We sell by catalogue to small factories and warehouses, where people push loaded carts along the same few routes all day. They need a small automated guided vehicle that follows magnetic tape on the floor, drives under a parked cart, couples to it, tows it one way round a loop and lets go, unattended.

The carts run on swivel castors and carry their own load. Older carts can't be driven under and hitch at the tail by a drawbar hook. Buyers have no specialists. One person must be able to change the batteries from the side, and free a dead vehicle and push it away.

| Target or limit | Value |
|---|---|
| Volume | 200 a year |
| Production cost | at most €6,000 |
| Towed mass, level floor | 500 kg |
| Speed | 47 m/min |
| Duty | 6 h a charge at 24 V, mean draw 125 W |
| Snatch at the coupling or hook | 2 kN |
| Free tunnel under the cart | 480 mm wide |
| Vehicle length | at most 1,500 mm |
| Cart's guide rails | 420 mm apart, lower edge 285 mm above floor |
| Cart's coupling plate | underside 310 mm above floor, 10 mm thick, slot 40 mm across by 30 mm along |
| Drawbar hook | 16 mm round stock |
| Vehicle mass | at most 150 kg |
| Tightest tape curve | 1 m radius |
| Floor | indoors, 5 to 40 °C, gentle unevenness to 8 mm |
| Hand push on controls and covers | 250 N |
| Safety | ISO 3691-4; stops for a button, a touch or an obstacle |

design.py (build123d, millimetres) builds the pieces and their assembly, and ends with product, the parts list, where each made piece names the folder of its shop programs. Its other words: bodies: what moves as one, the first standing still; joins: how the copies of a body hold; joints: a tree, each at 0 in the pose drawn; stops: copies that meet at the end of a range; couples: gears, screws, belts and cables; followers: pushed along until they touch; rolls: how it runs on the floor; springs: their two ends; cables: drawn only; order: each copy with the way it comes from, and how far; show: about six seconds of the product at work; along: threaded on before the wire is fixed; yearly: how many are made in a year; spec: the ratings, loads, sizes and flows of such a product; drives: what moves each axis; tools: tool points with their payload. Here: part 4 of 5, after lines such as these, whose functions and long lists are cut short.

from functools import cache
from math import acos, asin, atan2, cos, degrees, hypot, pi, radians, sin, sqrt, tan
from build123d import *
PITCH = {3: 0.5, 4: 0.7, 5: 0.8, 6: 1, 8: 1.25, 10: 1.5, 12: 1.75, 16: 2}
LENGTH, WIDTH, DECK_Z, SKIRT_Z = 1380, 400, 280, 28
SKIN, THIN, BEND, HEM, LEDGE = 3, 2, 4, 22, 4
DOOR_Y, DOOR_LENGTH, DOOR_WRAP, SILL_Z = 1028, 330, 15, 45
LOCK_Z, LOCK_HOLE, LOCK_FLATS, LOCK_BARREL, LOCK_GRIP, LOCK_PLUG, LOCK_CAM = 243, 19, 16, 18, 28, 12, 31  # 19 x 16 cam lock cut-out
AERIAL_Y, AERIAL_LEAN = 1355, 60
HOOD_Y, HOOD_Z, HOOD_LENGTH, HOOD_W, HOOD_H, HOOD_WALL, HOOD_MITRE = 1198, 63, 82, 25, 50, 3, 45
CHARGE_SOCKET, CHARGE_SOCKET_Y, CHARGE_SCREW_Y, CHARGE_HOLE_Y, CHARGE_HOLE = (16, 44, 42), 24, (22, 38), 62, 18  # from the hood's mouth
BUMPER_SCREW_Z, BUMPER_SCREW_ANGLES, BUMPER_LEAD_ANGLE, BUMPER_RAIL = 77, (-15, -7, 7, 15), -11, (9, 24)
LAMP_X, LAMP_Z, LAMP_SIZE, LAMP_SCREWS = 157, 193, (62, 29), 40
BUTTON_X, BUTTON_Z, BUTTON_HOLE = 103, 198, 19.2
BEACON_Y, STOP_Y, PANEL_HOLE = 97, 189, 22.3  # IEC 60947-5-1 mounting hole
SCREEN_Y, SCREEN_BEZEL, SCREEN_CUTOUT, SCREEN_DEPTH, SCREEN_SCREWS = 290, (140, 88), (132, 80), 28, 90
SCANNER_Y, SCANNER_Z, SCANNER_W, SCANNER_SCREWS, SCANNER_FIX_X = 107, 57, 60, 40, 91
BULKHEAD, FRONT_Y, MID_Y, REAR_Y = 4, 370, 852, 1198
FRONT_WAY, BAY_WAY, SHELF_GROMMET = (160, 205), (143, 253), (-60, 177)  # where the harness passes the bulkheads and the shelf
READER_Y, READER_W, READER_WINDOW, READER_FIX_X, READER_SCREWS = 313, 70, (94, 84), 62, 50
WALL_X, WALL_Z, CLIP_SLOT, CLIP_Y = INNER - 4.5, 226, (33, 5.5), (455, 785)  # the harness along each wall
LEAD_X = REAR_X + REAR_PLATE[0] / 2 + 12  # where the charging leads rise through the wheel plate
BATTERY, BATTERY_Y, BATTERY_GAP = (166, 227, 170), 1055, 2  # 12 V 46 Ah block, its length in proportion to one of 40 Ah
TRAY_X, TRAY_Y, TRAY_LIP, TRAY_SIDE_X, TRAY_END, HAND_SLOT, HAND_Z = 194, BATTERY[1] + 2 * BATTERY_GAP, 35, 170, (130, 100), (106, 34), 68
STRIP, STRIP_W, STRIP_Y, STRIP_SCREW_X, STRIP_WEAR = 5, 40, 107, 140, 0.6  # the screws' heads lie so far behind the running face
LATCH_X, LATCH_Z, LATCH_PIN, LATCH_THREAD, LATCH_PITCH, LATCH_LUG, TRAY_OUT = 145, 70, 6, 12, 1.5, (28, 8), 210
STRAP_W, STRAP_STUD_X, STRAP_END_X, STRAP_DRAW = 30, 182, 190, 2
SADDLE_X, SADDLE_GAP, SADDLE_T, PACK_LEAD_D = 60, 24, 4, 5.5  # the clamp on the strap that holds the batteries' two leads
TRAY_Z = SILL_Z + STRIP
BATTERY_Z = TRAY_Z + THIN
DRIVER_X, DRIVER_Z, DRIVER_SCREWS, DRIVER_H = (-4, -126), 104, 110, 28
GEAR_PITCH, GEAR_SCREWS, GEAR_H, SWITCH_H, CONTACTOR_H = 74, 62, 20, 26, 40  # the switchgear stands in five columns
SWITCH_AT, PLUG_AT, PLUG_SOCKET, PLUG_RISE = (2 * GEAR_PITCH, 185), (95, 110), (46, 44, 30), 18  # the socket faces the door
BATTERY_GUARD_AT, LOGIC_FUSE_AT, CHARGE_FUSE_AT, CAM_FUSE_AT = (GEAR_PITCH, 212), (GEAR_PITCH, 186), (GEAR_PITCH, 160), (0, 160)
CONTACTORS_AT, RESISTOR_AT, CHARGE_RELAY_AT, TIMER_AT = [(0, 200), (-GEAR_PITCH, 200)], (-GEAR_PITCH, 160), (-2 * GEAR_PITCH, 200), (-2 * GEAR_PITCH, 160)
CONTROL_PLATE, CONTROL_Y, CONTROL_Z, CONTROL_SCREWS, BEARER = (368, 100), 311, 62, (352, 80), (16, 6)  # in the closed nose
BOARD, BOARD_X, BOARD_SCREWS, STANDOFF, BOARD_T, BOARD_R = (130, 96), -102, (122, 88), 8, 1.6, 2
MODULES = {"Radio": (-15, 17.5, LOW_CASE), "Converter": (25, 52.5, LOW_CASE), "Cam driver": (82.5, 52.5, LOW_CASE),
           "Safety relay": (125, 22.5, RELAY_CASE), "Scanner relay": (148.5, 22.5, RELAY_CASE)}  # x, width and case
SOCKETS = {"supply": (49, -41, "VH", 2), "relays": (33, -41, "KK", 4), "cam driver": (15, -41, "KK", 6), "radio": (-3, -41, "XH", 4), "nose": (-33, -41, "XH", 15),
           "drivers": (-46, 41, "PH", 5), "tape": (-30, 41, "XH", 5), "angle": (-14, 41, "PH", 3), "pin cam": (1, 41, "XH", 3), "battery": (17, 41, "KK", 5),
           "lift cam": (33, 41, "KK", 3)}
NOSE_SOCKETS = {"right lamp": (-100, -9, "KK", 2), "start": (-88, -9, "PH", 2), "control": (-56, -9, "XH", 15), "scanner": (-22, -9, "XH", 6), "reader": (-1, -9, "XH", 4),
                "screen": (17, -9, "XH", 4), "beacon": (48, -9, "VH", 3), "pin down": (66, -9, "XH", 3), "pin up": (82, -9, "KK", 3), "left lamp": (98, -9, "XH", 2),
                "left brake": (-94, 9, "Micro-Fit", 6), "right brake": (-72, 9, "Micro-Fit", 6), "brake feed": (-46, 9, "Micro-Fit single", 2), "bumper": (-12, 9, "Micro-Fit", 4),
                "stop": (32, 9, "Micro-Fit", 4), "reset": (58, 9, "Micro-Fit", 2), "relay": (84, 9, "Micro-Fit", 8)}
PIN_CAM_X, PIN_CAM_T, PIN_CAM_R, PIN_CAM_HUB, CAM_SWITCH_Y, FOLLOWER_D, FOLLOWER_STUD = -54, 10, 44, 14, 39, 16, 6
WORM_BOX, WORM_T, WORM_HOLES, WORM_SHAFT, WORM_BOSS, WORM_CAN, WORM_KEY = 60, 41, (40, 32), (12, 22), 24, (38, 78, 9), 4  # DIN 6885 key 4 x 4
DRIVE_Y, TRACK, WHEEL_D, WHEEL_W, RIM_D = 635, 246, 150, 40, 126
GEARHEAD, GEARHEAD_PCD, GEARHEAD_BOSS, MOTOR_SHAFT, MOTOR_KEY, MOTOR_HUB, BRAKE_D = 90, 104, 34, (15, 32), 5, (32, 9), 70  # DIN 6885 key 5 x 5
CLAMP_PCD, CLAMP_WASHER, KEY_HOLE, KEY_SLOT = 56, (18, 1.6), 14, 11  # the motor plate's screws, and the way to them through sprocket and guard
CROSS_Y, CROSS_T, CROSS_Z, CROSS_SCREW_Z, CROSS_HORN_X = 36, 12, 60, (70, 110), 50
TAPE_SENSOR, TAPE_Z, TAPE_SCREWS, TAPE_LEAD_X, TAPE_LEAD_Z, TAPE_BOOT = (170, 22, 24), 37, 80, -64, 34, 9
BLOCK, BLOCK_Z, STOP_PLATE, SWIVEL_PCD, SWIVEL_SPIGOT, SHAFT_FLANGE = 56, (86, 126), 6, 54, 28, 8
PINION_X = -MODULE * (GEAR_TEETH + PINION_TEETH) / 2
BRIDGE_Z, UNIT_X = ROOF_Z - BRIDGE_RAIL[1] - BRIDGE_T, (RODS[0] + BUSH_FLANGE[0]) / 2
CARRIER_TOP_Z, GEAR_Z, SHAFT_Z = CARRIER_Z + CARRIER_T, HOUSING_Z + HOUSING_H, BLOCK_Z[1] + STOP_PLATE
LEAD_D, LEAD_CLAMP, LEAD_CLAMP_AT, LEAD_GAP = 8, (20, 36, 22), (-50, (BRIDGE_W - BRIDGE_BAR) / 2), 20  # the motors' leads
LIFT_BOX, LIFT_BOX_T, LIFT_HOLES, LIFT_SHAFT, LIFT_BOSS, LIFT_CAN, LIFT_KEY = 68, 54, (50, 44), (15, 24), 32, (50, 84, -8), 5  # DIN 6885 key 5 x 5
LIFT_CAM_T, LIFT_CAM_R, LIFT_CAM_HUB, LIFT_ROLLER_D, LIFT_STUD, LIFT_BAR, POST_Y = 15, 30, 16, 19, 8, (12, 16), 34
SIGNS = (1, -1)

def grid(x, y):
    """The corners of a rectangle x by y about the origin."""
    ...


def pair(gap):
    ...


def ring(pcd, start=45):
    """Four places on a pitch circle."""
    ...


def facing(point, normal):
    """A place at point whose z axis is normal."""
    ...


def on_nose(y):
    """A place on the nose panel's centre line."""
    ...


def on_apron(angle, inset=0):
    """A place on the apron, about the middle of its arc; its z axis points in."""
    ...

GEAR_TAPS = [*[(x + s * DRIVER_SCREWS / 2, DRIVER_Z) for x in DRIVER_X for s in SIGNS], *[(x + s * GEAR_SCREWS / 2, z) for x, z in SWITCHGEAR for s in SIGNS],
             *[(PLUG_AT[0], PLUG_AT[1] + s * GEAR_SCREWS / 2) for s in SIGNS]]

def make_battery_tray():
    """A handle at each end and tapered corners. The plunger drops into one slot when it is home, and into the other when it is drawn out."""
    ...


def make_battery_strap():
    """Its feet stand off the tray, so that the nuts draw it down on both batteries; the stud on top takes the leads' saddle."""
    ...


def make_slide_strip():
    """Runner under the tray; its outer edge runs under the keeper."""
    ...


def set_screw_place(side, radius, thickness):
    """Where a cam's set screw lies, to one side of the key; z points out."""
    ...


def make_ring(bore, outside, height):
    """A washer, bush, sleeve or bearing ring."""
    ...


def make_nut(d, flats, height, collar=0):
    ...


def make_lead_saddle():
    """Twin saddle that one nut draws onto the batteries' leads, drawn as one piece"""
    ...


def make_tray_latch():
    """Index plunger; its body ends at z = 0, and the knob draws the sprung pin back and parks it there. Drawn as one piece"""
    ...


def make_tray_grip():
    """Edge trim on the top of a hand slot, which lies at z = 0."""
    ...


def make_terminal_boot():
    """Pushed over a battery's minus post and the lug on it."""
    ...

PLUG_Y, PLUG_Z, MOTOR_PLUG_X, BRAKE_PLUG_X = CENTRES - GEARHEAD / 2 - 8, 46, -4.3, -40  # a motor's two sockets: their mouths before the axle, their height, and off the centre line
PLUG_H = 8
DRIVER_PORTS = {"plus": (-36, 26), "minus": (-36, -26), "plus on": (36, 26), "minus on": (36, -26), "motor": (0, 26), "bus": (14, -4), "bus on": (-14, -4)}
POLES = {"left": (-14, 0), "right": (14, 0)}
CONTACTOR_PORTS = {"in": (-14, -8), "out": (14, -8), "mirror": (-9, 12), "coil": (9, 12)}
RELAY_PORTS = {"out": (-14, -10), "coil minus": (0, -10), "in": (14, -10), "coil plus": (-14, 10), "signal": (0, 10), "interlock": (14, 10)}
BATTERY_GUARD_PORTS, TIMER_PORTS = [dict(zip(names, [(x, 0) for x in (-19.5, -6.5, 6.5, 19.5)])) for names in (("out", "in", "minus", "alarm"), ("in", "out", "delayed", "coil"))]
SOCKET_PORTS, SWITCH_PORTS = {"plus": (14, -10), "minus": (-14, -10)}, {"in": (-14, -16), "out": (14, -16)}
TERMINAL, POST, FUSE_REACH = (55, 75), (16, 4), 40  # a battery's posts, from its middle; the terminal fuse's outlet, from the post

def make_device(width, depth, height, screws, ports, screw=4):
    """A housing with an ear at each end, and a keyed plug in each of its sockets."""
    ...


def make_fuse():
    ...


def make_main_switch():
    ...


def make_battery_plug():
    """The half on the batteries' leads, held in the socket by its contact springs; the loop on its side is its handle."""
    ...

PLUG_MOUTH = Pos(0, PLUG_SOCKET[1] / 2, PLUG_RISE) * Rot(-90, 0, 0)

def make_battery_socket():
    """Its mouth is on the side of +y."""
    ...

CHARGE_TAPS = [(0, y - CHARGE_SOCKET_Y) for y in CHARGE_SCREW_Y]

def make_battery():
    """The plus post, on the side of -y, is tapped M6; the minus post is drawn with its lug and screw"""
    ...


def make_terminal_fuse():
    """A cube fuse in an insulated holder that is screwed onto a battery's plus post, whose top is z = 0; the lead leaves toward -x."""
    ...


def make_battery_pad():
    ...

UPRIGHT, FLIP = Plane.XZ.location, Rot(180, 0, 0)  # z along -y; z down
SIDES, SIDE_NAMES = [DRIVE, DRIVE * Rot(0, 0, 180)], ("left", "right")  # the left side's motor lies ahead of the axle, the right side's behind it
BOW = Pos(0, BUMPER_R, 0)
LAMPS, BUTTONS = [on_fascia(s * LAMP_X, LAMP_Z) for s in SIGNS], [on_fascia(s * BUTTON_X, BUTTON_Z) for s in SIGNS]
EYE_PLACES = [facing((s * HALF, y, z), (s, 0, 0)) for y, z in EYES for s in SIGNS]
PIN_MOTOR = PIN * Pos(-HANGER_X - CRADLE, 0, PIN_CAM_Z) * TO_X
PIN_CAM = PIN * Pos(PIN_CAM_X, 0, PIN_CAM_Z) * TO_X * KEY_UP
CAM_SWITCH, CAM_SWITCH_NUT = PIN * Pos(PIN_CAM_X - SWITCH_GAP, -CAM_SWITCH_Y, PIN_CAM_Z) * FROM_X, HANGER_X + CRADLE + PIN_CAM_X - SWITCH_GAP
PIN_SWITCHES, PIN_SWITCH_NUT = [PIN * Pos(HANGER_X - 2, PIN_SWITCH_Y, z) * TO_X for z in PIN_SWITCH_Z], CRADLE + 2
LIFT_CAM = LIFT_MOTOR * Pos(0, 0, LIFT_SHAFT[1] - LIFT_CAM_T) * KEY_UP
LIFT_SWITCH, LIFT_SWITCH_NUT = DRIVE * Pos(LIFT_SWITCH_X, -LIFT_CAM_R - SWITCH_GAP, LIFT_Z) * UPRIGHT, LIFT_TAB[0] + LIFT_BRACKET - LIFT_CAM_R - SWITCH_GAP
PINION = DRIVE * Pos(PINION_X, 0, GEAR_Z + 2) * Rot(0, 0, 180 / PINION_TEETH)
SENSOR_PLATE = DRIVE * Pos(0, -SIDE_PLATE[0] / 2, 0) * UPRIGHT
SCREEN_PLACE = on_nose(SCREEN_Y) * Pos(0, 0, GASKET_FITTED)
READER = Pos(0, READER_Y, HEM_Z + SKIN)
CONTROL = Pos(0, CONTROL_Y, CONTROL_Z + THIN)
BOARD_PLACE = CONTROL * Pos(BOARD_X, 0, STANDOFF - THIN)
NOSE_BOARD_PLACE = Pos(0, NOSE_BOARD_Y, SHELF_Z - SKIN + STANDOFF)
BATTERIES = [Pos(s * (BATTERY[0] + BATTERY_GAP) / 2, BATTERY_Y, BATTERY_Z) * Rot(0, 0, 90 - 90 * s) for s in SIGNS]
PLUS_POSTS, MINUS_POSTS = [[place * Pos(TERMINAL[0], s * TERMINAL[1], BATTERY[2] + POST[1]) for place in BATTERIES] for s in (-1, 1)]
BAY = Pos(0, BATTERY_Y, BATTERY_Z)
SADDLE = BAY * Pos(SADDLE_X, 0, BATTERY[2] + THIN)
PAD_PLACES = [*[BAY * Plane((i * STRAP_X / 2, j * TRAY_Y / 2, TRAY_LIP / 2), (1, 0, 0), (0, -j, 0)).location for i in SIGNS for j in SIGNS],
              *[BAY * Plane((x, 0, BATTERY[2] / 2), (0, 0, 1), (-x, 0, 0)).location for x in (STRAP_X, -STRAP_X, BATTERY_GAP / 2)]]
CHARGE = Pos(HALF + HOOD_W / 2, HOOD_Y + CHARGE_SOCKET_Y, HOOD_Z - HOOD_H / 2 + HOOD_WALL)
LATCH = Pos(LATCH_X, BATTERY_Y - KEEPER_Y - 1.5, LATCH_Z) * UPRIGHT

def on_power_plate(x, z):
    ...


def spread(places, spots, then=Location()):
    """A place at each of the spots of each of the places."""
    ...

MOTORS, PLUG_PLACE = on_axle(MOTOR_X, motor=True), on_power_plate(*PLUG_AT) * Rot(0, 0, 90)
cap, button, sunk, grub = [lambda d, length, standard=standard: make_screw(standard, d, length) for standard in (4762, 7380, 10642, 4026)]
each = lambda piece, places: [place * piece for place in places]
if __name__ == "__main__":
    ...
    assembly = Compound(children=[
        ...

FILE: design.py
        on_power_plate(*LOGIC_FUSE_AT) * make_fuse(),  # Logic fuse-1
        on_power_plate(*CHARGE_FUSE_AT) * make_fuse(),  # Charge fuse-1
        on_power_plate(*CAM_FUSE_AT) * make_fuse(),  # Cam fuse-1
        *each(make_device(48, 44, CONTACTOR_H, GEAR_SCREWS, CONTACTOR_PORTS.values()), [on_power_plate(*at) for at in CONTACTORS_AT]),  # Contactor
        on_power_plate(*RESISTOR_AT) * make_device(50, 16, GEAR_H, GEAR_SCREWS, POLES.values()),  # Precharge resistor-1
        on_power_plate(*TIMER_AT) * make_device(52, 24, SWITCH_H, GEAR_SCREWS, TIMER_PORTS.values()),  # Precharge timer-1
        on_power_plate(*CHARGE_RELAY_AT) * make_device(44, 40, SWITCH_H, GEAR_SCREWS, RELAY_PORTS.values()),  # Charge relay-1
        on_power_plate(*SWITCH_AT) * make_main_switch(),  # Main switch-1
        PLUG_PLACE * make_battery_socket(),  # Battery socket-1
        PLUG_PLACE * PLUG_MOUTH * make_battery_plug(),  # Battery plug-1
        *each(button(4, 8), [on_power_plate(*spot) * Pos(0, 0, 3) for spot in GEAR_TAPS]),  # Gear screw

        *each(make_slide_strip(), [Pos(0, BATTERY_Y + s * STRIP_Y, SILL_Z) * FLIP for s in SIGNS]),  # Slide strip
        *each(sunk(3, 6), spread([Pos(0, BATTERY_Y, SILL_Z + STRIP_WEAR)], grid(2 * STRIP_SCREW_X, 2 * STRIP_Y), FLIP)),  # Strip screw
        Pos(0, BATTERY_Y, TRAY_Z) * make_battery_tray(),  # Battery tray-1
        *each(make_ring(0, 5, 15), [*spread([Pos(0, BATTERY_Y, TRAY_Z)], pair(2 * STRAP_STUD_X)), SADDLE * Pos(0, 0, -THIN)]),  # Strap stud
        *each(make_battery(), BATTERIES),  # Battery
        *each(make_battery_pad(), PAD_PLACES),  # Battery pad
        *each(make_terminal_boot(), spread(MINUS_POSTS, [(0, 0, -POST[1])])),  # Terminal boot
        *each(make_terminal_fuse(), PLUS_POSTS),  # Terminal fuse
        *each(button(6, 10), spread(PLUS_POSTS, [(0, 0, 3)])),  # Terminal screw
        Pos(0, BATTERY_Y, BATTERY_Z) * make_battery_strap(),  # Battery strap-1
        SADDLE * make_lead_saddle(),  # Lead saddle-1
        *each(make_nut(5, 8, 4.7, 1.5), [*spread([BAY * Pos(0, 0, STRAP_DRAW + THIN)], pair(2 * STRAP_STUD_X)), SADDLE * Pos(0, 0, SADDLE_T)]),  # Strap nut
        *each(make_tray_grip(), spread([Pos(0, BATTERY_Y, TRAY_Z + HAND_Z + HAND_SLOT[1] / 2)], pair(2 * TRAY_X - THIN))),  # Tray grip
        LATCH * make_tray_latch(),  # Tray latch-1
    ])


# ---- The product

CREAM, BLACK, ZINC, DARK = "#ebe8da paint", "black paint", "zinc steel", "blackened steel"
S235, C45, TURNING, ALUMINIUM = "mild steel S235", "steel C45", "free-cutting steel 11SMnPb30", "aluminium 6061-T6"
SHAFTING, BENDING_ALLOY = "hardened shaft steel", "aluminium 5052-H32"


def made(material, finish, *names, **more):
    return {name: {"folder": name.lower().replace(" ", "_"), "material": material, "finish": finish, **more} for name in names}


def standard(size, *names, finish=ZINC):
    return {name: {"bought": size, "finish": finish} for name in names}


def bought(name, finish, grams, *threads, **more):
    return {"bought": name, "finish": finish, "grams": grams, **({"threads": list(threads)} if threads else {}), **more}


def thread(male, d, start, end, pitch=None):
    return {"male": male, "d": d, "pitch": pitch or PITCH[d], "from": list(start), "to": list(end)}


def taps(d, spots, start, end):
    """Tapped holes along z."""
    return [thread(False, d, (x, y, start), (x, y, end)) for x, y in spots]


DRIVE_MOTOR = ("brushless gear motor 24 V 200 W 3000 rpm, 30:1 gearhead 90 square, shaft 15 x 32 for 500 N overhung, with Hall sensors "
               "and a spring-applied 7 W brake with hand release and release switch (2 NC, positive opening)")
PIN_GEARMOTOR = "worm gear motor 24 V 30 W 15 rpm, self-locking, with a hexagon for winding by hand"
LIFT_GEARMOTOR = "worm gear motor 24 V 30 W 6 rpm, self-locking, 15 mm shaft for 1.5 kN overhung, with a hexagon for winding by hand"
CASTOR, REAR_CASTOR = "swivel castor 75 x 30, polyurethane, 120 kg", "fixed castor 100 x 36, polyurethane on iron, 200 kg"
EDGE, SCANNER = "safety bumper edge 24 V, 2 NC, on a curved aluminium rail", "obstacle laser scanner 24 V 3 W, range 3 m, 8 selectable fields, two stop outputs"
LAMP, BEACON, STOP = "marker lamp, LED, 24 V 1 W", "beacon lamp, LED, 24 V 2 W, with buzzer", "emergency stop button 22 mm, 40 mm head"
SCREEN, ANGLE = "touch screen 4.3 inch 24 V 5 W, RS-485", "angle sensor 5 V, 340 degrees, 6 mm shaft"
BEARING_6202, BEARING_6204 = "deep groove ball bearing 6202-2RS C3 15 x 35 x 11", "deep groove ball bearing 6204-2RS C3 20 x 47 x 14"
BEARING_6006, CAM_LOCK = "deep groove ball bearing 6006-2RS 30 x 55 x 13", "quarter-turn cam lock for a 19 x 16 cut-out, grip 28, with a detent at each end"

PIECES = {
    **made(S235, CREAM, "Shell", "Front bulkhead", "Bay bulkhead", "Shelf", "Apron", "Tail wall", "Recess wall", "Fascia", "Panel bar", "Panel rest", "Castor pad",
           "Nose floor", "Hatch ledge", "Bridge", "Bridge rail", "Lift bracket", "Control bearer", "Battery floor", "Tray guide", "Tray keeper", "Latch lug", "Door header",
           "Wheel plate", "Socket hood", "Eye nut", "Nose panel", "Hatch", "Door", "Door tongue"),
    **made(S235, ZINC, "Scanner bracket", "Screen clamp", "Control plate", "Battery tray", "Battery strap", "Pin hanger", "Pin cradle", "Stop plate", "Stop arm", "Floating plate"),
    **made(S235, DARK, "Side plate", "Cross plate"),
    **made(S235, BLACK, "Chain guard"),
    **made(C45, DARK, "Sprocket", "Motor sprocket", "Swivel block", "Swivel housing", "Swivel gear", "Lift cam", "Lift bar", "Pin cam", "Pin plate"),
    **made(C45, DARK, "Stub axle", threads=[thread(True, 16, (0, 0, -31), (0, 0, -12)), thread(False, 8, (0, 0, 71.5), (0, 0, 53.5))]),
    **made(C45, DARK, "Swivel shaft", threads=[thread(True, 30, (0, 0, 85), (0, 0, 76), 1.5)]),
    **made(C45, "chrome", "Tow pin"),
    **made(SHAFTING, "steel", "Guide rod"),
    **made(C45, "nickel steel", "Pin flange"),
    **made(TURNING, ZINC, "Roller stud", "Spring rod", "Wheel spacer", "Hub cap", "Swivel spacer", "Stop rod", "Lift post"),
    **made(ALUMINIUM, "aluminium", "Guide roller", "Guide bush", "Reader plate", "Sensor plate"),
    **made(BENDING_ALLOY, "aluminium", "Power plate"),
    **made(ALUMINIUM, BLACK, "Wheel hub"),
    **made("phosphor bronze", "bronze", "Rocker bush"),
    **made("brass C360", "brass", "Sensor pinion"),
    **made("spring steel", "steel", "Pin spring", "Drive spring"),
    **made("acetal (POM)", "white plastic", "Slide strip"),
    **made("FR4", "green", "Control board", "Nose board"),
    **made(S235, DARK, "Motor plate", "Tension lug"),

    **standard("ISO7380 M3x5", "Bracket screw", "Beacon screw", finish=DARK),
    **standard("ISO7380 M3x6", "Board screw", "Nose board screw", "Reader plate screw"),
    **standard("ISO7380 M4x6", "Lamp screw"),
    **standard("ISO7380 M4x8", "Scanner screw", "Screen screw", "Rail screw", "Reader screw", "Guard screw", "Gear screw"),
    **standard("ISO7380 M4x8", "Panel screw", finish=DARK),
    **standard("ISO7380 M4x10", "Lug screw"),
    **standard("ISO7380 M4x30", "Tape sensor screw"),
    **standard("ISO7380 M5x8", "Control plate screw"),
    **standard("ISO7380 M5x30", "Clamp screw"),
    **standard("ISO7380 M6x10", "Cradle screw", "Hanger bolt", "Terminal screw"),
    **standard("ISO7380 M8x12", "Castor screw"),
    **standard("ISO7380 M8x20", "Cap screw", finish=DARK),
    **standard("ISO7380 M10x16", "Stop screw"),
    **standard("ISO4762 M3x8", "Angle sensor screw"),
    **standard("ISO4762 M4x10", "Power plate screw"),
    **standard("ISO4762 M4x20", "Draw screw"),
    **standard("ISO4762 M4x45", "Pin motor screw"),
    **standard("ISO4762 M5x14", "Bush screw"),
    **standard("ISO4762 M5x16", "Wheel sprocket screw"),
    **standard("ISO4762 M6x16", "Housing screw"),
    **standard("ISO4762 M6x90", "Post screw"),
    **standard("ISO4762 M8x12", "Rear castor screw"),
    **standard("ISO4762 M8x16", "Roller screw"),
    **standard("ISO4762 M12x20", "Stop rod screw"),
    **standard("ISO10642 M3x6", "Strip screw"),
    **standard("ISO10642 M4x8", "Hatch screw", "Sensor plate screw"),
    **standard("ISO10642 M4x10", "Deck screw", "Socket screw", finish=DARK),
    **standard("ISO10642 M5x10", "Flange screw", finish=DARK),
    **standard("ISO10642 M5x12", "Rod screw", "Bumper screw", finish=DARK),
    **standard("ISO10642 M6x16", "Lift motor screw", "Bridge screw"),
    **standard("ISO10642 M6x20", "Frame screw", finish=DARK),
    **standard("ISO10642 M6x35", "Shaft screw", finish=DARK),
    **standard("ISO10642 M8x20", "Gearhead screw", finish=DARK),
    **standard("ISO10642 M10x25", "Guide rod screw", finish=DARK),
    **standard("ISO4026 M3x4", "Pinion set screw", finish=DARK),
    **standard("ISO4026 M4x4", "Bush set screw", finish=DARK),
    **standard("ISO4026 M4x6", "Cam set screw", finish=DARK),
    **standard("ISO4026 M5x8", "Hub set screw", finish=DARK),
    **standard("ISO4026 M10x12", "Blanking screw", finish=DARK),
    **standard("ISO4032 M6", "Aerial nut"),
    **standard("ISO10511 M4", "Tape sensor nut", "Rail nut"),
    **standard("ISO7040 M5", "Strap nut"),
    **standard("ISO7040 M16", "Axle nut"),
    **standard("ISO7089 M16", "Axle washer"),
    **standard("ISO2338 6x16", "Frame dowel", finish="steel"),
    **standard("STANDOFF M3x8", "Standoff", "Shelf standoff"),
    **standard("STUD M5x15", "Strap stud"),

    "Roller bearing inner": bought(BEARING_6202, "steel", 16),
    "Roller bearing outer": bought(BEARING_6202, "steel", 29),
    "Wheel bearing inner": bought(BEARING_6204, "steel", 38),
    "Wheel bearing outer": bought(BEARING_6204, "steel", 68),
    "Swivel bearing inner": bought(BEARING_6006, "steel", 42),
    "Swivel bearing outer": bought(BEARING_6006, "steel", 74),
    "Swivel locknut": bought("locknut KMK 6 M30 x 1.5 with locking insert", "steel", 55, thread(False, 30, (0, 0, 0), (0, 0, 9), 1.5)),
    "Rocker pin": bought("shoulder screw ISO 7379 12 x 16, M10 with a locking patch", DARK, 38, thread(True, 10, (0, 0, -16), (0, 0, -32))),
    "Motor plate screw": bought("cap screw M6 x 16 with a captive washer 18 x 1.6, ISO 10644", ZINC, 9, thread(True, 6, (0, 0, 0), (0, 0, CLAMP_WASHER[1] - 16))),
    "Stop washer": bought("extra large washer ISO 7094 M10", ZINC, 19),
    "Stop buffer": bought("polyurethane buffer sleeve 17.6 x 30 x 16, 90 Shore A", "black rubber", 9, material="TPU"),
    "Ball bushing": bought("linear ball bushing KH 2030 PP, 20 x 28 x 30, sealed, 1000 N static", "steel", 33),
    "Circlip": bought("circlip DIN 471 20 x 1.2", DARK, 1.3, material="spring steel", flexible=True),
    "Linear bush": bought("plain linear bearing 25 x 40 x 58, polymer-lined, 25 kN static", "aluminium", 110),
    "Wiper": bought("rod wiper 25 x 33 x 4", "black rubber", 2, material="rubber NBR"),
    "Cam follower": bought("needle cam follower 16 x 11, stud M6 x 10", "steel", 19, thread(True, 6, (0, 0, 0), (0, 0, -PIN_CAM_T))),
    "Lift follower": bought("needle cam follower 19 x 11, stud M8 x 15", "steel", 29, thread(True, LIFT_STUD, (0, 0, 0), (0, 0, -LIFT_CAM_T))),
    "Grommet": bought("cable grommet 38 x 32 for 4 mm plate", "black rubber", 4, material="rubber EPDM"),
    "Shelf grommet": bought("cable grommet 38 x 32 for 3 mm plate", "black rubber", 4, material="rubber EPDM"),
    "Lead grommet": bought("cable grommet 18 x 14 for 8 mm plate", "black rubber", 1, material="rubber EPDM"),
    "Wall grommet": bought("cable grommet 18 x 14 for 6 mm plate", "black rubber", 1, material="rubber EPDM"),
    "Cable clip": bought("self-adhesive flat cable clip 33 x 5.5", "black plastic", 3, material="PA6"),
    "Lead clamp": bought("twin cable clamp 2 x 8 mm with an M5 insert", "black plastic", 16, *taps(5, [(0, 0)], -LEAD_CLAMP[2], 0), material="PA6"),
    "Lead saddle": bought("twin cable saddle 2 x 5.5 mm for M5", "black plastic", 4, material="PA6"),
    "Lead bush": bought("slit cable entry bush 23 x 21 with a bell mouth", "black plastic", 2, material="PA6"),
    "Tray grip": bought("edge trim for 2 mm sheet, 88 long", "black rubber", 6, material="rubber EPDM"),
    "Tray latch": bought("index plunger M12 x 1.5, pin 6, with a rest position", ZINC, 30, thread(True, LATCH_THREAD, (0, 0, LATCH_LUG[1]), (0, 0, 0), LATCH_PITCH)),
    "Battery pad": bought("self-adhesive foam pad 100 x 28 x 3", "black rubber", 1, material="foam"),
    "Terminal boot": bought("battery terminal boot 16 mm", "black rubber", 2, material="rubber EPDM"),
    "Chain": bought("roller chain 06B-1, 50 links", DARK, 195),
    "Tyre": bought("polyurethane tyre 150 x 40, 90 Shore A, bonded on a 126 rim", "black rubber", 330, material="TPU"),
    "Castor plate": bought(CASTOR, ZINC, 220),
    "Castor fork": bought(CASTOR, ZINC, 260),
    "Castor wheel": bought(CASTOR, "grey rubber", 220),
    "Rear fork": bought(REAR_CASTOR, ZINC, 480),
    "Rear wheel": bought(REAR_CASTOR, "grey rubber", 850),
    "Door lock": bought(CAM_LOCK, "chrome", 22, thread(True, LOCK_HOLE, (0, 0, 0), (0, 0, -LOCK_BARREL), 1)),
    "Lock cam": bought(CAM_LOCK, "chrome", 30),
    "Lock nut": bought("panel nut M19 x 1", ZINC, 3, thread(False, LOCK_HOLE, (0, 0, 0), (0, 0, 3), 1)),

    "Drive motor": bought(DRIVE_MOTOR, BLACK, 3850, *taps(8, ring(GEARHEAD_PCD), 0, -16)),
    "Drive motor shaft": bought(DRIVE_MOTOR, "steel", 60),
    "Brake lever": bought(DRIVE_MOTOR, BLACK, 40),
    "Release plunger": bought(DRIVE_MOTOR, "steel", 1),
    "Pin motor": bought(PIN_GEARMOTOR, "grey paint", 850),
    "Pin motor shaft": bought(PIN_GEARMOTOR, "steel", 36),
    "Lift motor": bought(LIFT_GEARMOTOR, "grey paint", 1850, *taps(6, grid(*LIFT_HOLES), 0, -14)),
    "Lift motor shaft": bought(LIFT_GEARMOTOR, "steel", 60),
    "Bumper": bought(EDGE, "black rubber", 380, material="rubber EPDM"),
    "Bumper rail": bought(EDGE, "aluminium", 190),
    "Scanner base": bought(SCANNER, "#2f8fd0 plastic", 110, *taps(4, pair(SCANNER_SCREWS), 0, 8)),
    "Scanner hood": bought(SCANNER, "black plastic", 40),
    "Lamp base": bought(LAMP, "chrome", 15, *taps(4, pair(LAMP_SCREWS), 0, 4.5)),
    "Lamp lens": bought(LAMP, "clear", 5),
    "Push button": bought("push button 19 mm 24 V, stainless", "stainless steel", 22, thread(True, 19, (0, 0, 0), (0, 0, -14), 1)),
    "Button nut": bought("panel nut M19 x 1", "stainless steel", 3, thread(False, 19, (0, 0, 0), (0, 0, 3), 1)),
    "Beacon base": bought(BEACON, "light grey plastic", 40, thread(True, 22, (0, 0, 0), (0, 0, -14), 1.5), thread(True, 47, (0, 0, 7), (0, 0, 2.5), 1.5)),
    "Beacon lens": bought(BEACON, "clear", 20, thread(False, 47, (0, 0, 0), (0, 0, 4.5), 1.5)),
    "Beacon nut": bought("panel nut M22 x 1.5", "nickel steel", 12, thread(False, 22, (0, 0, 0), (0, 0, 7), 1.5)),
    "Stop collar": bought("guard collar 66 mm for a stop button", "#f4dc1a plastic", 22),
    "Stop button": bought(STOP, "black plastic", 25, thread(True, 22, (0, 0, 0), (0, 0, -14), 1.5)),
    "Stop head": bought(STOP, "#d3202c plastic", 12),
    # The stop button's leads end on this block, which its plunger opens
    "Stop contacts": bought("contact block 2 NC 24 V 6 A with ring nut", "dark grey plastic", 35, thread(False, 22, (0, 0, 0), (0, 0, -13), 1.5)),
    "Screen": bought(SCREEN, "#3c4048 plastic", 230, *taps(4, pair(SCREEN_SCREWS), -SCREEN_DEPTH, 8 - SCREEN_DEPTH)),
    "Display": bought(SCREEN, "#4f6088 plastic", 20),
    "Screen gasket": bought("foam gasket 140 x 88 x 3", "black rubber", 1, material="foam"),
    "Aerial": bought("stub antenna 2.4 GHz, M6 stud", "white plastic", 8, thread(True, 6, (0, 0, 0), (0, 0, -9))),
    "Tag reader": bought("RFID tag reader 24 V 1 W, RS-485", "black plastic", 130, *taps(4, pair(READER_SCREWS), 0, -8)),
    "Tape sensor": bought("magnetic tape sensor, 16 points, 24 V 1 W, RS-485 with terminator", "black plastic", 170),
    "Angle sensor": bought(ANGLE, "black plastic", 35),
    "Angle sensor shaft": bought(ANGLE, "steel", 5),
    **{name: bought(f"inductive proximity sensor M8 x 1 24 V, locknut at {nut:g}", "nickel steel", 15, thread(True, 8, (0, 0, 0), (0, 0, nut), 1))
       for name, nut in (("Pin switch", PIN_SWITCH_NUT), ("Cam switch", CAM_SWITCH_NUT), ("Lift switch", LIFT_SWITCH_NUT))},
    "Rail": bought("top-hat rail 35 x 7.5", ZINC, 65),
    "Rail end clamp": bought("end clamp for a top-hat rail", "grey plastic", 7, material="PA6"),
    "Radio": bought("radio modem 24 V 1 W, RS-485 with terminator, rail mount", "light grey plastic", 70),
    "Converter": bought("isolated DC-DC converter 24 V to 24 V 60 W, rail mount", "dark grey plastic", 210),
    "Cam driver": bought("two-channel DC motor driver 24 V, 3 A current limit, with braking, isolated inputs, stall output and hold-to-run buttons, rail mount", "light grey plastic", 130),
    "Safety relay": bought("two-channel safety relay 24 V 2 W, cross-fault detection, manual reset, 2 safety contacts and a signal contact, rail mount", "yellow plastic", 190),
    "Scanner relay": bought("two-channel safety relay 24 V 2 W, automatic restart, feedback loop, 3 safety contacts and a signal contact, rail mount", "yellow plastic", 190),
    "Contactor": bought("sealed DC contactor 24 V 80 A with mirror contact, 3 W coil and suppressor", "light grey plastic", 300),
    "Precharge resistor": bought("aluminium-housed resistor 22 ohm, 25 W", "aluminium", 15),
    "Precharge timer": bought("on-delay time relay 24 V 1 W, 0.5 s, one instant and one delayed contact 5 A", "light grey plastic", 45),
    "Charge relay": bought("DC relay 24 V 30 A with suppressor and auxiliary contacts, 1 NO and 1 NC", "black plastic", 60),
    "Motor driver": bought("brushless motor driver 24 V 12 A, 25 A peak, with a settable current limit, isolated 5 V enable and RS-485 with a switchable terminator", "black plastic", 330),
    "Battery guard": bought("low-voltage battery cut-off 24 V 10 A, 2 mA, alarm contact at 22.4 V, off at 21.6 V after 30 s, on at 25.6 V", "dark grey plastic", 60),
    "Terminal fuse": bought("battery terminal fuse 40 A 58 V, breaks 2 kA, in an insulated holder for an M6 post", "red plastic", 45),
    "Logic fuse": bought("fuse holder with 5 A 32 V fuse", "black plastic", 60),
    "Cam fuse": bought("fuse holder with 10 A 32 V fuse", "black plastic", 60),
    "Charge fuse": bought("fuse holder with 15 A 32 V fuse", "black plastic", 60),
    "Main switch": bought("battery main switch 32 V 100 A", "red plastic", 140),
    "Battery socket": bought("polarised battery socket 50 A", "grey plastic", 60),
    "Battery plug": bought("polarised battery plug 50 A", "grey plastic", 40),
    "Charge socket": bought("polarised charging socket 50 A with plug switch", "black plastic", 45, *taps(4, CHARGE_TAPS, 0, 10)),
    "Battery": bought("gel lead-acid battery 12 V, 46 Ah at 5.2 A, 166 x 227 x 170", "dark grey plastic", 15200, *taps(6, [(TERMINAL[0], -TERMINAL[1])], BATTERY[2] + POST[1], BATTERY[2] + POST[1] - 10)),
}


def cable(d, finish, *way):
    """A cable through corner points, bent round each; a body's name stands before the points that move with it."""
    body, corners, through = "frame", [], []
    for item in way:
        if isinstance(item, str):
            body = item
        else:
            corners.append((body, Vector(item)))
    for k, (body, point) in enumerate(corners):
        come = (point - corners[k - 1][1] if k else corners[1][1] - point).normalized()
        go = (corners[k + 1][1] - point).normalized() if k + 1 < len(corners) else come
        half_turn, radius = radians(come.get_angle(go)) / 2, 3.3 * d
        spots = [(point, come)]
        if half_turn > 0.01:
            crown = point + (go - come).normalized() * radius * (1 / cos(half_turn) - 1)
            spots = [(point - come * radius * tan(half_turn), come), (crown, (come + go).normalized()), (point + go * radius * tan(half_turn), go)]
        through += [[body, [round(v, 2) for v in p], [round(v, 3) for v in w]] for p, w in spots]
    return {"d": d, "finish": finish + " rubber", "through": through}


def at(place, x=0, y=0, z=0):
    return (place * Pos(x, y, z)).position


def ports(place, spots, height):
    """The terminals of a device on the power plate, by their names."""
    return {name: at(place, *spot, height + PLUG_H) for name, spot in spots.items()}


def terminal(name, x, side, row=0):
    """A terminal on a rail module's rear (1) or front (-1) shoulder; a relay has an outer (1) and an inner (-1) row."""
    middle, _, (length, shoulder, _) = MODULES[name]
    return at(CONTROL, middle + x, side * (length / 2 - 12 + 6 * row), shoulder)


def socket(name):
    return at(BOARD_PLACE, *SOCKETS[name][:2], BOARD_T + 7)


def nose(name):
    return at(NOSE_BOARD_PLACE, *NOSE_SOCKETS[name][:2], BOARD_T + 7)


def raised(point, z):
    return point.X, point.Y, z


def drawn_back(point, y):
    return point.X, y, point.Z


def hoop(a, b, z):
    return a, raised(a, z), raised(b, z), b


def jumper(a, b, y):
    return a, drawn_back(a, y), drawn_back(b, y), b


def to_nose(name, z):
    return raised(nose(name), z), nose(name)


def service_loop(start, z, name, *plan):
    """From a device on the nose panel down to a loose loop at z, and on to the nose board: 400 mm and more, so that the panel can be laid on the deck while it is plugged in."""
    return start, raised(start, z), *[(x, y, z) for x, y in plan], *to_nose(name, z)


def poles(centre):
    """Both terminals of a fuse or of the resistor, the one nearer the door first."""
    return list(ports(on_power_plate(*centre), POLES, GEAR_H).values())


PACK_PLUS, PACK_MINUS = [at(PLUG_PLACE * PLUG_MOUTH, x, 0, 34) for x, _ in SOCKET_PORTS.values()]

SOCKET = ports(PLUG_PLACE, SOCKET_PORTS, PLUG_SOCKET[2])
SWITCH = ports(on_power_plate(*SWITCH_AT), SWITCH_PORTS, SWITCH_H)
(LOGIC_IN, LOGIC_OUT), (CAM_IN, CAM_OUT), (CHARGE_OUT, CHARGE_IN), (RESISTOR_IN, RESISTOR_OUT) = map(poles, (LOGIC_FUSE_AT, CAM_FUSE_AT, CHARGE_FUSE_AT, RESISTOR_AT))
K1, K2 = [ports(on_power_plate(*spot), CONTACTOR_PORTS, CONTACTOR_H) for spot in CONTACTORS_AT]
DRIVER = [ports(on_power_plate(x, DRIVER_Z), DRIVER_PORTS, DRIVER_H) for x in DRIVER_X]
CHARGE_RELAY, TIMER = ports(on_power_plate(*CHARGE_RELAY_AT), RELAY_PORTS, SWITCH_H), ports(on_power_plate(*TIMER_AT), TIMER_PORTS, SWITCH_H)
BATTERY_GUARD = ports(on_power_plate(*BATTERY_GUARD_AT), BATTERY_GUARD_PORTS, GEAR_H)
FUSED = [at(place, -FUSE_REACH, 0, POST[1]) for place in PLUS_POSTS]
CHARGE_Y, OVER_BATTERY_Z, LOOP_Z, LOOP = HOOD_Y + CHARGE_HOLE_Y, 264, BRIDGE_Z - LEAD_CLAMP[2] / 2, (-105, -58)  # the far corner of the motor leads' loop
BOOT_Z, PACK_Z = 245, 238  # the batteries' leads: over a terminal boot, and over the link


def pack_lead(s, y, x, end):
    """Through one side of the saddle, over the link, and down at x, y before the batteries to the plug: 400 mm, enough to draw the tray right out."""
    held = [at(SADDLE, s * SADDLE_GAP / 2, along, SADDLE_T) for along in (22, -22)]
    return *held, (held[0].X, BATTERY_Y - 55, PACK_Z), (held[0].X, y, PACK_Z), (x, y, PACK_Z), (x, y, end.Z), (x, end.Y, end.Z), end


def motor_cable(k):
    """Held by the clamp, it makes a loop under the hatch and drops down the hollow swivel shaft: half a metre takes up the travel and the twist."""
    s = SIGNS[k]
    x, y, start = s * MOTOR_PLUG_X, DRIVE_Y - 4, DRIVER[k]["motor"]
    back, left, front = DRIVE_Y + LEAD_CLAMP_AT[1] - s * LEAD_GAP / 2, LOOP[0] - x, DRIVE_Y + LOOP[1] - x - 8
    loop = [(u, v, LOOP_Z) for u, v in ((-x, 936), (-x, back), (left, back), (left, front), (x, front))]
    return cable(LEAD_D, "orange", start, drawn_back(start, 936), *loop, "carrier", (x, y, LOOP_Z), "swivel", (x, y, GEAR_Z), (x, y, BLOCK_Z[0]),
                 "drive frame", (x, y, PLUG_Z), (x, DRIVE_Y - s * PLUG_Y, PLUG_Z))


def charge_lead(k, finish, y, via, end):
    """From the socket through the wall and the wheel plate, and over the batteries."""
    start, x, rise = at(CHARGE, 0, CHARGE_SOCKET[1] / 2, HOOD_H / 2 - HOOD_WALL + 4 * k), BAY_WAY[0] - 4 * k, CHARGE_Y + 3 * k
    return cable(3.5, finish, start, drawn_back(start, rise), (LEAD_X + 3 * k, rise, start.Z), (LEAD_X + 3 * k, rise, OVER_BATTERY_Z), (x, rise, OVER_BATTERY_Z),
                 (x, y, OVER_BATTERY_Z), (via, y, OVER_BATTERY_Z), drawn_back(end, y), end)


def into_nose(side, across, up, end):
    """Through a grommet of the front bulkhead, so far inboard of its middle and above it, and down to a terminal."""
    x, z = side * (FRONT_WAY[0] - across), FRONT_WAY[1] + up
    return (x, FRONT_Y + 22, z), (x, end.Y, z), *[raised(end, z)] * (abs(end.X - x) > 32), end


def by_wall(side, level, y):
    """Forward along a wall from y, through its clips."""
    return (side * WALL_X, y, WALL_Z + level), (side * WALL_X, CLIP_Y[0] - 22, WALL_Z + level)


def from_bay(side, level, y, across, up, end):
    """From y in the battery bay past the drive to a terminal in the nose."""
    x, z = side * BAY_WAY[0], BAY_WAY[1] + level
    return (x, y, z), (x, MID_Y - 14, z), *by_wall(side, level, CLIP_Y[1] + 20), *into_nose(side, across, up, end)


def from_plate(start, y, x, side, level, across, up, end):
    """The same way from a terminal on the power plate: back to y, and up to the grommets' height at x."""
    return start, drawn_back(start, y), *[(x, y, BAY_WAY[1] + level)] * (abs(x) < BAY_WAY[0]), *from_bay(side, level, y, across, up, end)


def from_drive(x, y, z, back, level, across, up, end):
    """Up the hollow swivel shaft at x, y to z, in a slack bow to the wall, and on to the nose."""
    return ("swivel", (x, DRIVE_Y + y, BLOCK_Z[0]), (x, DRIVE_Y + y, GEAR_Z), "carrier", (x, DRIVE_Y + y, z), "frame", (-150, DRIVE_Y + back, z),
            *by_wall(-1, level, DRIVE_Y + back - 20), *into_nose(-1, across, up, end))


def brake_lead(k, x, y, *way):
    """A brake's coil and its release switch."""
    s = SIGNS[k]
    return cable(4.5, "yellow", "drive frame", (s * BRAKE_PLUG_X, DRIVE_Y - s * PLUG_Y, PLUG_Z), (s * BRAKE_PLUG_X, DRIVE_Y + 24 * s, PLUG_Z), (x, DRIVE_Y + y, CROSS_Z + 12),
                 *from_drive(x, y, *way, nose(f"{SIDE_NAMES[k]} brake")))


# Supply rails
#   24 V battery: two 12 V 46 Ah blocks in series, each with a 40 A fuse on its plus post, so that the link and both leads are fused; saddle, plug and main switch; 6 mm2.
#   24 V drive: through contactors K1 and K2 in series (80 A) to both motor drivers, 10 A each rated, and set to 11 A, which holds each gearhead to 18 N m. Each driver feeds its motor and Hall sensors by one cable.
#     K1 closes first. The timer's instant contact lays the resistor across K2, which charges the drivers' capacitors with 1.1 A, and its delayed contact closes K2.
#   24 V cams: from behind K2 through a 10 A fuse to the cam driver; pin and lift motor take 1.8 A each, and it holds their start and stall to 3 A; 1 mm2.
#   24 V logic: from the main switch through a 5 A fuse and the battery guard to the converter; 2.5 A, isolated, of which the control board, both safety relays, the timer,
#     the contactors' coils, the radio and the nose take 1.3 A, and the brakes 0.6 A; 5 V is made on the board. The guard warns the board at 22.4 V, so that it drives
#     to the charger, and at 21.6 V it cuts this rail, and with it the contactors.
#   24 V charging: 10 A from the socket in the hood, through the charge relay and a 15 A fuse to the battery socket; 2.5 mm2. The relay's coil is fed from that fuse,
#     ahead of main switch and guard, and the plug's switch takes it to the socket's minus: the socket is dead without a plug, and it charges with the vehicle switched off.
#     One auxiliary contact then breaks channel 2, and the other tells the board.
# Control board: its sockets are named in SOCKETS. One RS-485 line runs from the tape sensor past the board to both drivers; a second from the radio past the board to the
#   nose board, where screen and tag reader join it. Each has its bias on the control board and a terminator at both ends.
#   The drivers' cable also carries 5 V to their isolated enable inputs, whose minus the board switches.
#   The worm motors turn one way only, and are braked as an edge of their cam passes its switch. The pin switches only report where the pin is.
# Stop circuit: stop button, bumper and both brakes' release switches lie in series, in two channels, on the nose board. They open the safety relay, which stays open
#   until the reset button is pressed. The scanner's two stop outputs pass through its two contacts to the scanner relay, which closes by itself when the way is clear.
#   That relay's three contacts each have a cable of their own, and none of them reaches the control board, which only reads the relays' signal contacts:
#     channel 1, along the +x wall, feeds K1's coil; channel 2, along the -x wall, feeds the timer and through it K2's coil; the third feeds both brake coils.
#   So a stop takes the power from all four motors and from the brakes, whatever board and drivers do. The board switches the brakes' minus, to park.
#   The contactors' mirror contacts lie in the feedback loop: if one welds, the other still isolates, and the scanner relay doesn't close again.
#   The scanner's warning field ramps the drives down. Three lines choose the fields: aisle, curves, and a narrow, short one at creep speed to enter a cart.
# Freeing it: with the stop circuit closed, the cam driver's buttons, under the nose panel, run pin and lift. After a stop, or with no power, a lever on each brake,
#   reached through the side arch, frees the wheels, the pin presses down on its spring, and under the hatch a spanner on its worm's hexagon winds each cam.
CABLES = [
    cable(PACK_LEAD_D, "red", FUSED[0], (-40, FUSED[0].Y, FUSED[0].Z), (-90, FUSED[0].Y, BOOT_Z), raised(at(MINUS_POSTS[1]), BOOT_Z), at(MINUS_POSTS[1])),
    cable(PACK_LEAD_D, "red", FUSED[1], (SADDLE_X + SADDLE_GAP / 2, FUSED[1].Y, FUSED[1].Z), *pack_lead(1, 938, 192, PACK_PLUS)),
    cable(PACK_LEAD_D, "black", at(MINUS_POSTS[0]), raised(at(MINUS_POSTS[0]), BOOT_Z), (SADDLE_X - SADDLE_GAP / 2, FUSED[1].Y, BOOT_Z), *pack_lead(-1, 932, 180, PACK_MINUS)),
    cable(5.5, "red", *jumper(SOCKET["plus"], SWITCH["in"], 920)),
    cable(5.5, "red", *jumper(SWITCH["out"], K1["in"], 931)),
    cable(5.5, "red", *jumper(K1["out"], K2["in"], 929)),
    cable(5.5, "red", *jumper(K2["out"], DRIVER[1]["plus"], 929)),
    cable(5.5, "black", *jumper(SOCKET["minus"], DRIVER[0]["minus"], 920)),
    cable(4.5, "red", *jumper(DRIVER[1]["plus"], DRIVER[0]["plus on"], 914)),
    cable(4.5, "black", *jumper(DRIVER[0]["minus on"], DRIVER[1]["minus"], 914)),
    cable(2.5, "red", *jumper(K2["in"], RESISTOR_IN, 919)),
    cable(2.5, "red", *jumper(RESISTOR_OUT, TIMER["in"], 905)),
    cable(2.5, "red", *jumper(TIMER["out"], K2["out"], 919)),
    motor_cable(0),
    motor_cable(1),

    charge_lead(1, "red", 920, -174, CHARGE_RELAY["in"]),
    charge_lead(0, "grey", 914, -113, CHARGE_RELAY["coil minus"]),
    charge_lead(-1, "black", 910, -101, DRIVER[1]["minus on"]),
    cable(3.5, "red", *jumper(CHARGE_RELAY["out"], CHARGE_IN, 914)),
    cable(2.5, "red", *jumper(CHARGE_RELAY["out"], CHARGE_RELAY["coil plus"], 905)),
    cable(3.5, "red", *jumper(CHARGE_OUT, SOCKET["plus"], 912)),

    cable(4.5, "red", *jumper(SWITCH["out"], LOGIC_IN, 912)),
    cable(2.5, "red", *jumper(LOGIC_OUT, BATTERY_GUARD["in"], 900)),
    cable(2.5, "black", *jumper(BATTERY_GUARD["minus"], DRIVER[0]["minus"], 916)),
    cable(4.5, "red", *jumper(DRIVER[0]["plus"], CAM_IN, 916)),
    cable(2.5, "red", *from_plate(BATTERY_GUARD["out"], 901, 100, 1, -3, 10, 1, terminal("Converter", -12, 1))),
    cable(2.5, "red", *from_plate(CAM_OUT, 920, 39, 1, -10, 12, -7, terminal("Cam driver", -6, 1))),
    cable(3, "black", *from_plate(DRIVER[0]["minus"], 924, 40, 1, -6.5, 10, -4, terminal("Cam driver", -18, 1))),
    cable(2.5, "black", *hoop(terminal("Cam driver", -18, 1), terminal("Converter", 12, 1), 115)),
    cable(4, "grey", *hoop(terminal("Converter", -12, -1), socket("supply"), 115)),
    cable(3.5, "grey", *hoop(terminal("Converter", 12, -1), terminal("Safety relay", -7, -1, -1), 177)),

    cable(5, "yellow", *hoop(nose("relay"), terminal("Safety relay", 0, -1, 1), 183)),
    cable(3.5, "yellow", *hoop(terminal("Safety relay", -6, 1), terminal("Scanner relay", -6, 1), 177)),
    cable(4, "yellow", *from_plate(K1["coil"], 926, 30, 1, 5.5, -4, 9, terminal("Scanner relay", 7, 1, -1))),
    cable(4, "yellow", *from_plate(K1["mirror"], 929, 62, 1, 1, 2, 4, terminal("Scanner relay", 7, 1, 1))),
    cable(3.5, "yellow", *jumper(K1["mirror"], K2["mirror"], 925)),
    cable(4, "yellow", *from_plate(CHARGE_RELAY["interlock"], 910, -BAY_WAY[0], -1, -14, -7, -12, terminal("Scanner relay", 0, -1))),
    cable(3, "yellow", *jumper(CHARGE_RELAY["interlock"], TIMER["coil"], 927)),
    cable(3, "yellow", *jumper(TIMER["delayed"], K2["coil"], 927)),
    cable(3.5, "yellow", *hoop(terminal("Scanner relay", 7, -1, 1), nose("brake feed"), 190)),
    brake_lead(0, 0, 6.5, 232, 70, 9.5, -10, 7),
    brake_lead(1, 5.5, 4, 239, 78, 14, -4, 13),

    cable(3, "grey", *hoop(socket("relays"), terminal("Safety relay", -7, -1, 1), 175)),
    cable(3, "grey", *hoop(terminal("Safety relay", 0, -1, -1), terminal("Scanner relay", -3, -1, -1), 175)),
    cable(3.5, "grey", *from_plate(CHARGE_RELAY["signal"], 928, -BAY_WAY[0], -1, 2, 11, 6, socket("battery"))),
    cable(2.5, "grey", *jumper(BATTERY_GUARD["alarm"], CHARGE_RELAY["signal"], 928)),
    cable(4, "grey", *from_plate(DRIVER[1]["bus"], 922, -BAY_WAY[0], -1, -10, 3, -12, socket("drivers"))),
    cable(4, "grey", *jumper(DRIVER[1]["bus on"], DRIVER[0]["bus"], 912)),
    cable(3.5, "grey", *hoop(socket("radio"), terminal("Radio", 0, -1), 135)),
    cable(3, "black", (0, AERIAL_Y, DECK_Z - 9), (0, AERIAL_Y, BAY_WAY[1] + 5.5), *from_bay(-1, 5.5, REAR_Y + 30, -14, 3, terminal("Radio", 0, 1))),
    cable(4.5, "grey", "drive frame", at(SENSOR_PLATE, TAPE_LEAD_X, TAPE_LEAD_Z, -SKIN), (TAPE_LEAD_X, DRIVE_Y - 45, TAPE_LEAD_Z), (-5.5, DRIVE_Y + 4, TAPE_LEAD_Z),
          *from_drive(-5.5, 4, 231, 49, -5.5, 7, -6, socket("tape"))),
    cable(3, "grey", "carrier", (PINION_X - 12, DRIVE_Y, 190), (-100, DRIVE_Y, 190), "frame", (-160, DRIVE_Y + 20, 210), *by_wall(-1, -1.5, DRIVE_Y),
          *into_nose(-1, 3, -1, socket("angle"))),

    cable(4, "grey", socket("cam driver"), raised(socket("cam driver"), 125), (-50, CONTROL_Y, 145), raised(terminal("Cam driver", 0, -1), 145), terminal("Cam driver", 0, -1)),
    cable(4, "black", at(PIN_MOTOR, 98, WORM_CAN[2], -(WORM_T + WORM_CAN[0]) / 2), at(PIN_MOTOR, 98, WORM_CAN[2], -58), (-124, 440, 216),
          *into_nose(-1, 1, 13, terminal("Cam driver", 6, 1, -1))),
    cable(3, "grey", at(CAM_SWITCH, 0, 0, 30), at(CAM_SWITCH, 0, 0, 65), *into_nose(-1, 4, 2, socket("pin cam"))),
    cable(4, "black", (122, DRIVE_Y - LIFT_BOX / 2, 236), (122, 470, 236), *into_nose(1, 8, 5, terminal("Cam driver", 18, 1, -1))),
    cable(3, "grey", at(LIFT_SWITCH, 0, 0, 30), at(LIFT_SWITCH, 0, 0, 55), (110, 500, 242), *into_nose(1, 12, 3, socket("lift cam"))),
    *[cable(3, "grey", at(place, 0, 0, 30), at(place, 0, 0, 55), (168, 420, z), (168, y, z), (168, y - 15, height), *to_nose(name, height))
      for place, y, z, name, height in zip(PIN_SWITCHES, (255, 245), (196, 200), ("pin down", "pin up"), (145, 185))],

    cable(7, "grey", *hoop(socket("nose"), nose("control"), 140)),
    *[cable(3.5, "black", at(place, 0, 0, -2 * THIN), at(place, 0, 0, -45), *to_nose(f"{side} lamp", LAMP_Z)) for place, side in zip(LAMPS, SIDE_NAMES)],
    *[cable(3.5, "black", at(place, 0, 0, -28), at(place, 0, 0, -60), *to_nose(name, BUTTON_Z)) for place, name in zip(BUTTONS, ("reset", "start"))],
    cable(3.5, "black", *service_loop(at(on_nose(BEACON_Y), 0, 0, -14), 171, "beacon", (-110, 110), (-110, 140), (48, 140))),
    cable(4, "yellow", *service_loop(at(on_nose(STOP_Y), 0, 0, -47), 162, "stop", (30, 165), (170, 165), (170, 195), (32, 195))),
    cable(4.5, "grey", *service_loop(at(SCREEN_PLACE, 0, 24, -SCREEN_DEPTH), 186, "screen", (-110, 330), (-110, 295), (17, 295))),
    cable(4, "grey", at(READER, 0, 0, SKIN), at(READER, 0, 0, 17), (-190, READER_Y, 51), (-190, READER_Y, 155), (-190, 190, 155), (-30, 190, 155), *to_nose("reader", 155)),
    cable(4, "grey", (-8, SCANNER_Y + SCANNER_W / 2, 72), (-8, 156, 72), (SHELF_GROMMET[0] + 2, SHELF_GROMMET[1] - 6, 72), (SHELF_GROMMET[0] + 2, SHELF_GROMMET[1] - 6, 140),
          *to_nose("scanner", 140)),
    cable(4, "yellow", (8, SCANNER_Y + SCANNER_W / 2, 72), (8, 180, 72), (SHELF_GROMMET[0] + 9, 180, 72), (SHELF_GROMMET[0] + 9, 180, 122), (132, 180, 122), (132, 180, 180),
          raised(terminal("Safety relay", 7, -1, 1), 180), terminal("Safety relay", 7, -1, 1)),
    cable(4, "yellow", at(BOW * on_apron(BUMPER_LEAD_ANGLE, 2 * SKIN)), at(BOW * on_apron(BUMPER_LEAD_ANGLE, 65)), (SHELF_GROMMET[0] - 7, SHELF_GROMMET[1] + 4, BUMPER_SCREW_Z),
          (SHELF_GROMMET[0] - 7, SHELF_GROMMET[1] + 4, 147), *to_nose("bumper", 147)),
]


def copies(name, *numbers):
    return [f"{name}-{k}" for k in numbers]


def first(count, name):
    return copies(name, *range(1, count + 1))


def put(names, *moves):
    """A step of the order; the moves lead from the place outward."""
    step = {"put": [n if n[0] == "@" or n[-1].isdigit() else n + "-1" for n in ([names] if isinstance(names, str) else names)]}
    if len(moves) == 1:
        step.update({"from": list(Vector(moves[0]).normalized()), "travel": Vector(moves[0]).length})
    elif moves:
        step["path"] = [list(move) for move in moves]
    return step


def group(name, steps, *moves):
    """Built aside, then put in."""
    return [{"group": name, "steps": steps}, put("@" + name, *moves)]


def dx(mm):
    return mm, 0, 0


def dy(mm):
    return 0, mm, 0


def dz(mm):
    return 0, 0, mm


def along(place, mm):
    return tuple(at(place, 0, 0, mm) - at(place))


def bearing(name, k):
    return [f"{name} inner-{k}", f"{name} outer-{k}"]


def four(name, k):
    return copies(name, *range(4 * k - 3, 4 * k + 1))


BOTH = ((1, 1), (2, -1))  # a copy's number, and its side
THROUGH_DOOR = dx(420)

INNER_FRAME = [  # tabs and slots locate its plates; it is tacked on the bench
    put("Bay bulkhead-1"),
    put(first(2, "Bridge rail"), dy(-20)),
    *group("front bulkhead", [put("Front bulkhead"), put([*first(2, "Panel rest"), *first(2, "Control bearer")], dy(-30))], dy(-20)),
    *group("battery floor", [put("Battery floor"), put(first(2, "Tray guide"), dz(30)), put(first(2, "Tray keeper"), dz(30)), put("Latch lug", dz(30))], dy(20)),
    put("Bay bulkhead-2", dy(20)),
    put("Door header", dx(40)),
]

BODY_ORDER = [
    put("Shell"),
    *[put(f"Eye nut-{k}", dx(-20 * s), dy(-30), dz(90)) for k, s in BOTH],
    *group("inner frame", INNER_FRAME, dy(1120)),
    put("Wheel plate", dy(200)),
    put("Hatch ledge", dz(-270)),
    *[put(f"Eye nut-{k + 2}", dx(-20 * s), dy(120)) for k, s in BOTH],
    put("Tail wall", dy(120)),
    put("Socket hood", dx(40)),
    put("Nose floor", dy(-330)),
    *group("shelf", [put("Shelf"), put(first(8, "Shelf standoff"), dz(-20)), put(first(2, "Castor pad"), dz(-90)), put("Apron", dz(-90))], dy(-220)),
    put("Recess wall", dz(190)),
    put("Fascia", dz(130)),
    put("Panel bar", dz(70)),
    *[put(f"Blanking screw-{k + 1}", along(place, 40)) for k, place in enumerate(EYE_PLACES)],
    put(copies("Grommet", 1, 2), dy(-40), dz(110)),
    put(copies("Grommet", 3, 4, 5), dy(-30), dz(-260)),
    *[put(f"Grommet-{k}", dy(-30), dz(-70), THROUGH_DOOR) for k in (6, 7, 8)],
    put("Shelf grommet", dz(200)),
    put("Lead grommet", dz(-40), dx(-30), dz(-110)),
    put("Wall grommet", dx(-40), dz(-80)),
    *[put(copies("Cable clip", k, k + 2), dx(-30 * s), dz(-250)) for k, s in BOTH],
]


def roller_order(k):
    """The stud is pressed in with the inner ring on an anvil; a sleeve over the stud's collar then presses the outer ring into the roller."""
    stud = group(f"roller stud {k}", [put(bearing("Roller bearing", k)), put(f"Roller stud-{k}", dz(-20))], dz(-20))
    return group(f"roller {k}", [put(f"Guide roller-{k}"), *stud], dz(30))


FITTINGS_ORDER = [
    put("Charge socket", dy(-60), dx(40)),
    put(first(2, "Socket screw"), dz(-40)),
    put("Aerial", dz(30)),
    put("Aerial nut", dz(-290)),
    *[step for k in (1, 2) for step in roller_order(k)],
    *[put(f"Roller screw-{k}", dz(-200), dx(-30 * s), dz(-110)) for k, s in BOTH],
    put("Bumper rail", dy(-90)),
    *[put(f"Bumper screw-{k + 1}", along(on_apron(a), -60)) for k, a in enumerate(BUMPER_SCREW_ANGLES)],
    put("Bumper", along(on_apron(BUMPER_LEAD_ANGLE), -90)),
    *group("scanner", [put("Scanner bracket"), put(["Scanner base", "Scanner hood"], dz(60)), put(first(2, "Scanner screw"), dz(-20))], dz(-140)),
    put(first(2, "Bracket screw"), dz(-90)),
    *[put([f"Castor plate-{k}", f"Castor fork-{k}", f"Castor wheel-{k}"], dz(-90)) for k in (1, 2)],
    put(first(8, "Castor screw"), dz(-110)),
    *[put([f"Rear fork-{k}", f"Rear wheel-{k}"], dz(-140)) for k in (1, 2)],
    put(first(8, "Rear castor screw"), dz(-150)),
]

BRIDGE_ORDER = [
    put("Bridge"),
    put("Lift bracket", dz(-40)),
    put(["Lift motor", "Lift motor shaft"], dx(140)),
    put(first(4, "Lift motor screw"), dx(-300)),
    *group("lift cam", [put("Lift cam"), put("Lift follower", dx(-20))], dx(-280)),
    put("Cam set screw-2", along(LIFT_CAM * set_screw_place(1, 0, 0), 200)),
    put("Lift switch", dy(-120)),
    put(first(4, "Guide rod"), dz(-90)),
    put(first(4, "Guide rod screw"), dz(40)),
    put("Lead clamp", dz(-90)),
    put("Clamp screw", dz(40)),
]

PIN_ORDER = [
    put("Pin hanger"),
    *group("pin guide", [put("Pin flange"), put("Wiper", dz(-70)), put("Linear bush", dz(-70)), put("Bush set screw", dx(20))], dz(70)),
    put(first(4, "Flange screw"), dz(20)),
    *group("pin", [put("Tow pin"), put("Pin plate", dz(-20)), put("Circlip", dz(-20))], dz(-80)),
    put("Pin spring", dz(-120)),
    *group("cradle", [put("Pin cradle"), put("Spring rod", dz(100)), put("Rod screw", dz(-20))], dz(-110)),
    put(copies("Cradle screw", 1, 2), dx(30)),
    put(copies("Cradle screw", 3, 4), dx(-30)),
    *group("pin cam", [put("Pin cam"), put("Cam follower", dx(20))], dy(-140)),
    put(["Pin motor", "Pin motor shaft"], dx(-40)),
    put(first(4, "Pin motor screw"), dx(-50)),
    put("Cam set screw-1", along(PIN_CAM * set_screw_place(-1, 0, 0), 200)),
    put("Cam switch", dx(-60)),
    put(first(2, "Pin switch"), dx(30)),
]


def motor_order(k, s):
    unit = [f"{name}-{k}" for name in ("Drive motor", "Drive motor shaft", "Brake lever", "Release plunger")]
    return group(f"motor {k}", [put(unit), put(f"Motor plate-{k}", dx(50 * s)), put(four("Gearhead screw", k), dx(50 * s))], dx(-50 * s))


def side_order(k, s):
    out = dx(100 * s)
    wheel = [put(f"Wheel hub-{k}"), put(f"Tyre-{k}", out), put(bearing("Wheel bearing", k), dx(-30 * s)), put(f"Wheel spacer-{k}", out), put(bearing("Wheel bearing", k + 2), out),
             put(f"Sprocket-{k}", dx(-30 * s)), put(four("Wheel sprocket screw", k), dx(-30 * s))]
    return [
        put(f"Motor sprocket-{k}", out),
        put(f"Hub set screw-{k}", dz(100)),
        *group(f"wheel {k}", wheel, out),
        put(f"Hub cap-{k}", out),
        put(f"Cap screw-{k}", out),
        {"put": [f"Chain-{k}"], "in_place": "threaded"},
        put(f"Tension lug-{k}", dy(-30 * s)),
        put(copies("Lug screw", 2 * k - 1, 2 * k), dy(-30 * s)),
        put(f"Draw screw-{k}", dy(-40 * s)),  # sets the chain; the motor plate's screws are then tightened through the sprocket
        put(f"Chain guard-{k}", dz(120)),
        put(copies("Guard screw", 2 * k - 1, 2 * k), dz(50)),
    ]


def guide_order(k):
    return group(f"guide {k}", [put(f"Guide bush-{k}"), put(f"Ball bushing-{2 * k - 1}", dz(-40)), put(f"Ball bushing-{2 * k}", dz(40))], dz(-110))


DRIVE_ORDER = [
    put("Swivel block"),
    *[step for k, s in BOTH for step in group(f"cross plate {k}", [put(f"Cross plate-{k}"), put(f"Rocker bush-{k}", dy(30 * s))], dy(-40 * s))],
    *[put(f"Rocker pin-{k}", dy(-50 * s)) for k, s in BOTH],
    *[put(copies("Frame dowel", 2 * k - 1, 2 * k), dx(30 * s)) for k, s in BOTH],
    *[step for k, s in BOTH for step in (
        *group(f"side {k}", [put(f"Side plate-{k}"), *motor_order(k, s), put(four("Motor plate screw", k), dx(40 * s)),
                             put(f"Stub axle-{k}", dx(60 * s)), put(f"Axle washer-{k}", dx(-170 * s)), put(f"Axle nut-{k}", dx(-170 * s))], dx(200 * s)),
        put(four("Frame screw", k), dx(100 * s)))],
    *[step for k, s in BOTH for step in side_order(k, s)],
    *group("tape sensor", [put("Sensor plate"), put("Tape sensor", dy(-30)), put(first(2, "Tape sensor screw"), dy(40)), put(first(2, "Tape sensor nut"), dy(-20))], dy(-30)),
    put(first(4, "Sensor plate screw"), dy(-40)),
    put("Stop plate", dz(50)),
    put("Swivel shaft", dz(50)),
    put("Stop arm", dz(90)),
    put(first(4, "Shaft screw"), dz(110)),
    *group("swivel housing", [put("Swivel housing"), put(bearing("Swivel bearing", 1), dz(-30)), put("Swivel spacer", dz(60)), put(bearing("Swivel bearing", 2), dz(30))], dz(80)),
    put("Swivel gear", dz(30)),
    put("Swivel locknut", dz(30)),
    *group("floating plate", [put("Floating plate"), *[step for k in range(1, 5) for step in guide_order(k)], put(first(16, "Bush screw"), dz(-40)),
                              *group("stop rod", [put("Stop rod"), put("Stop buffer", dz(-30))], dz(-30)), put("Stop rod screw", dz(100)),
                              put(["Angle sensor", "Angle sensor shaft"], dz(90)), put(first(2, "Angle sensor screw"), dz(90))], dz(110)),
    put(first(4, "Housing screw"), dz(70)),
    put("Sensor pinion", dz(30)),
    put("Pinion set screw", along(PINION * facing((0, 0, 0), (-1, 0, 0)), 140)),
]
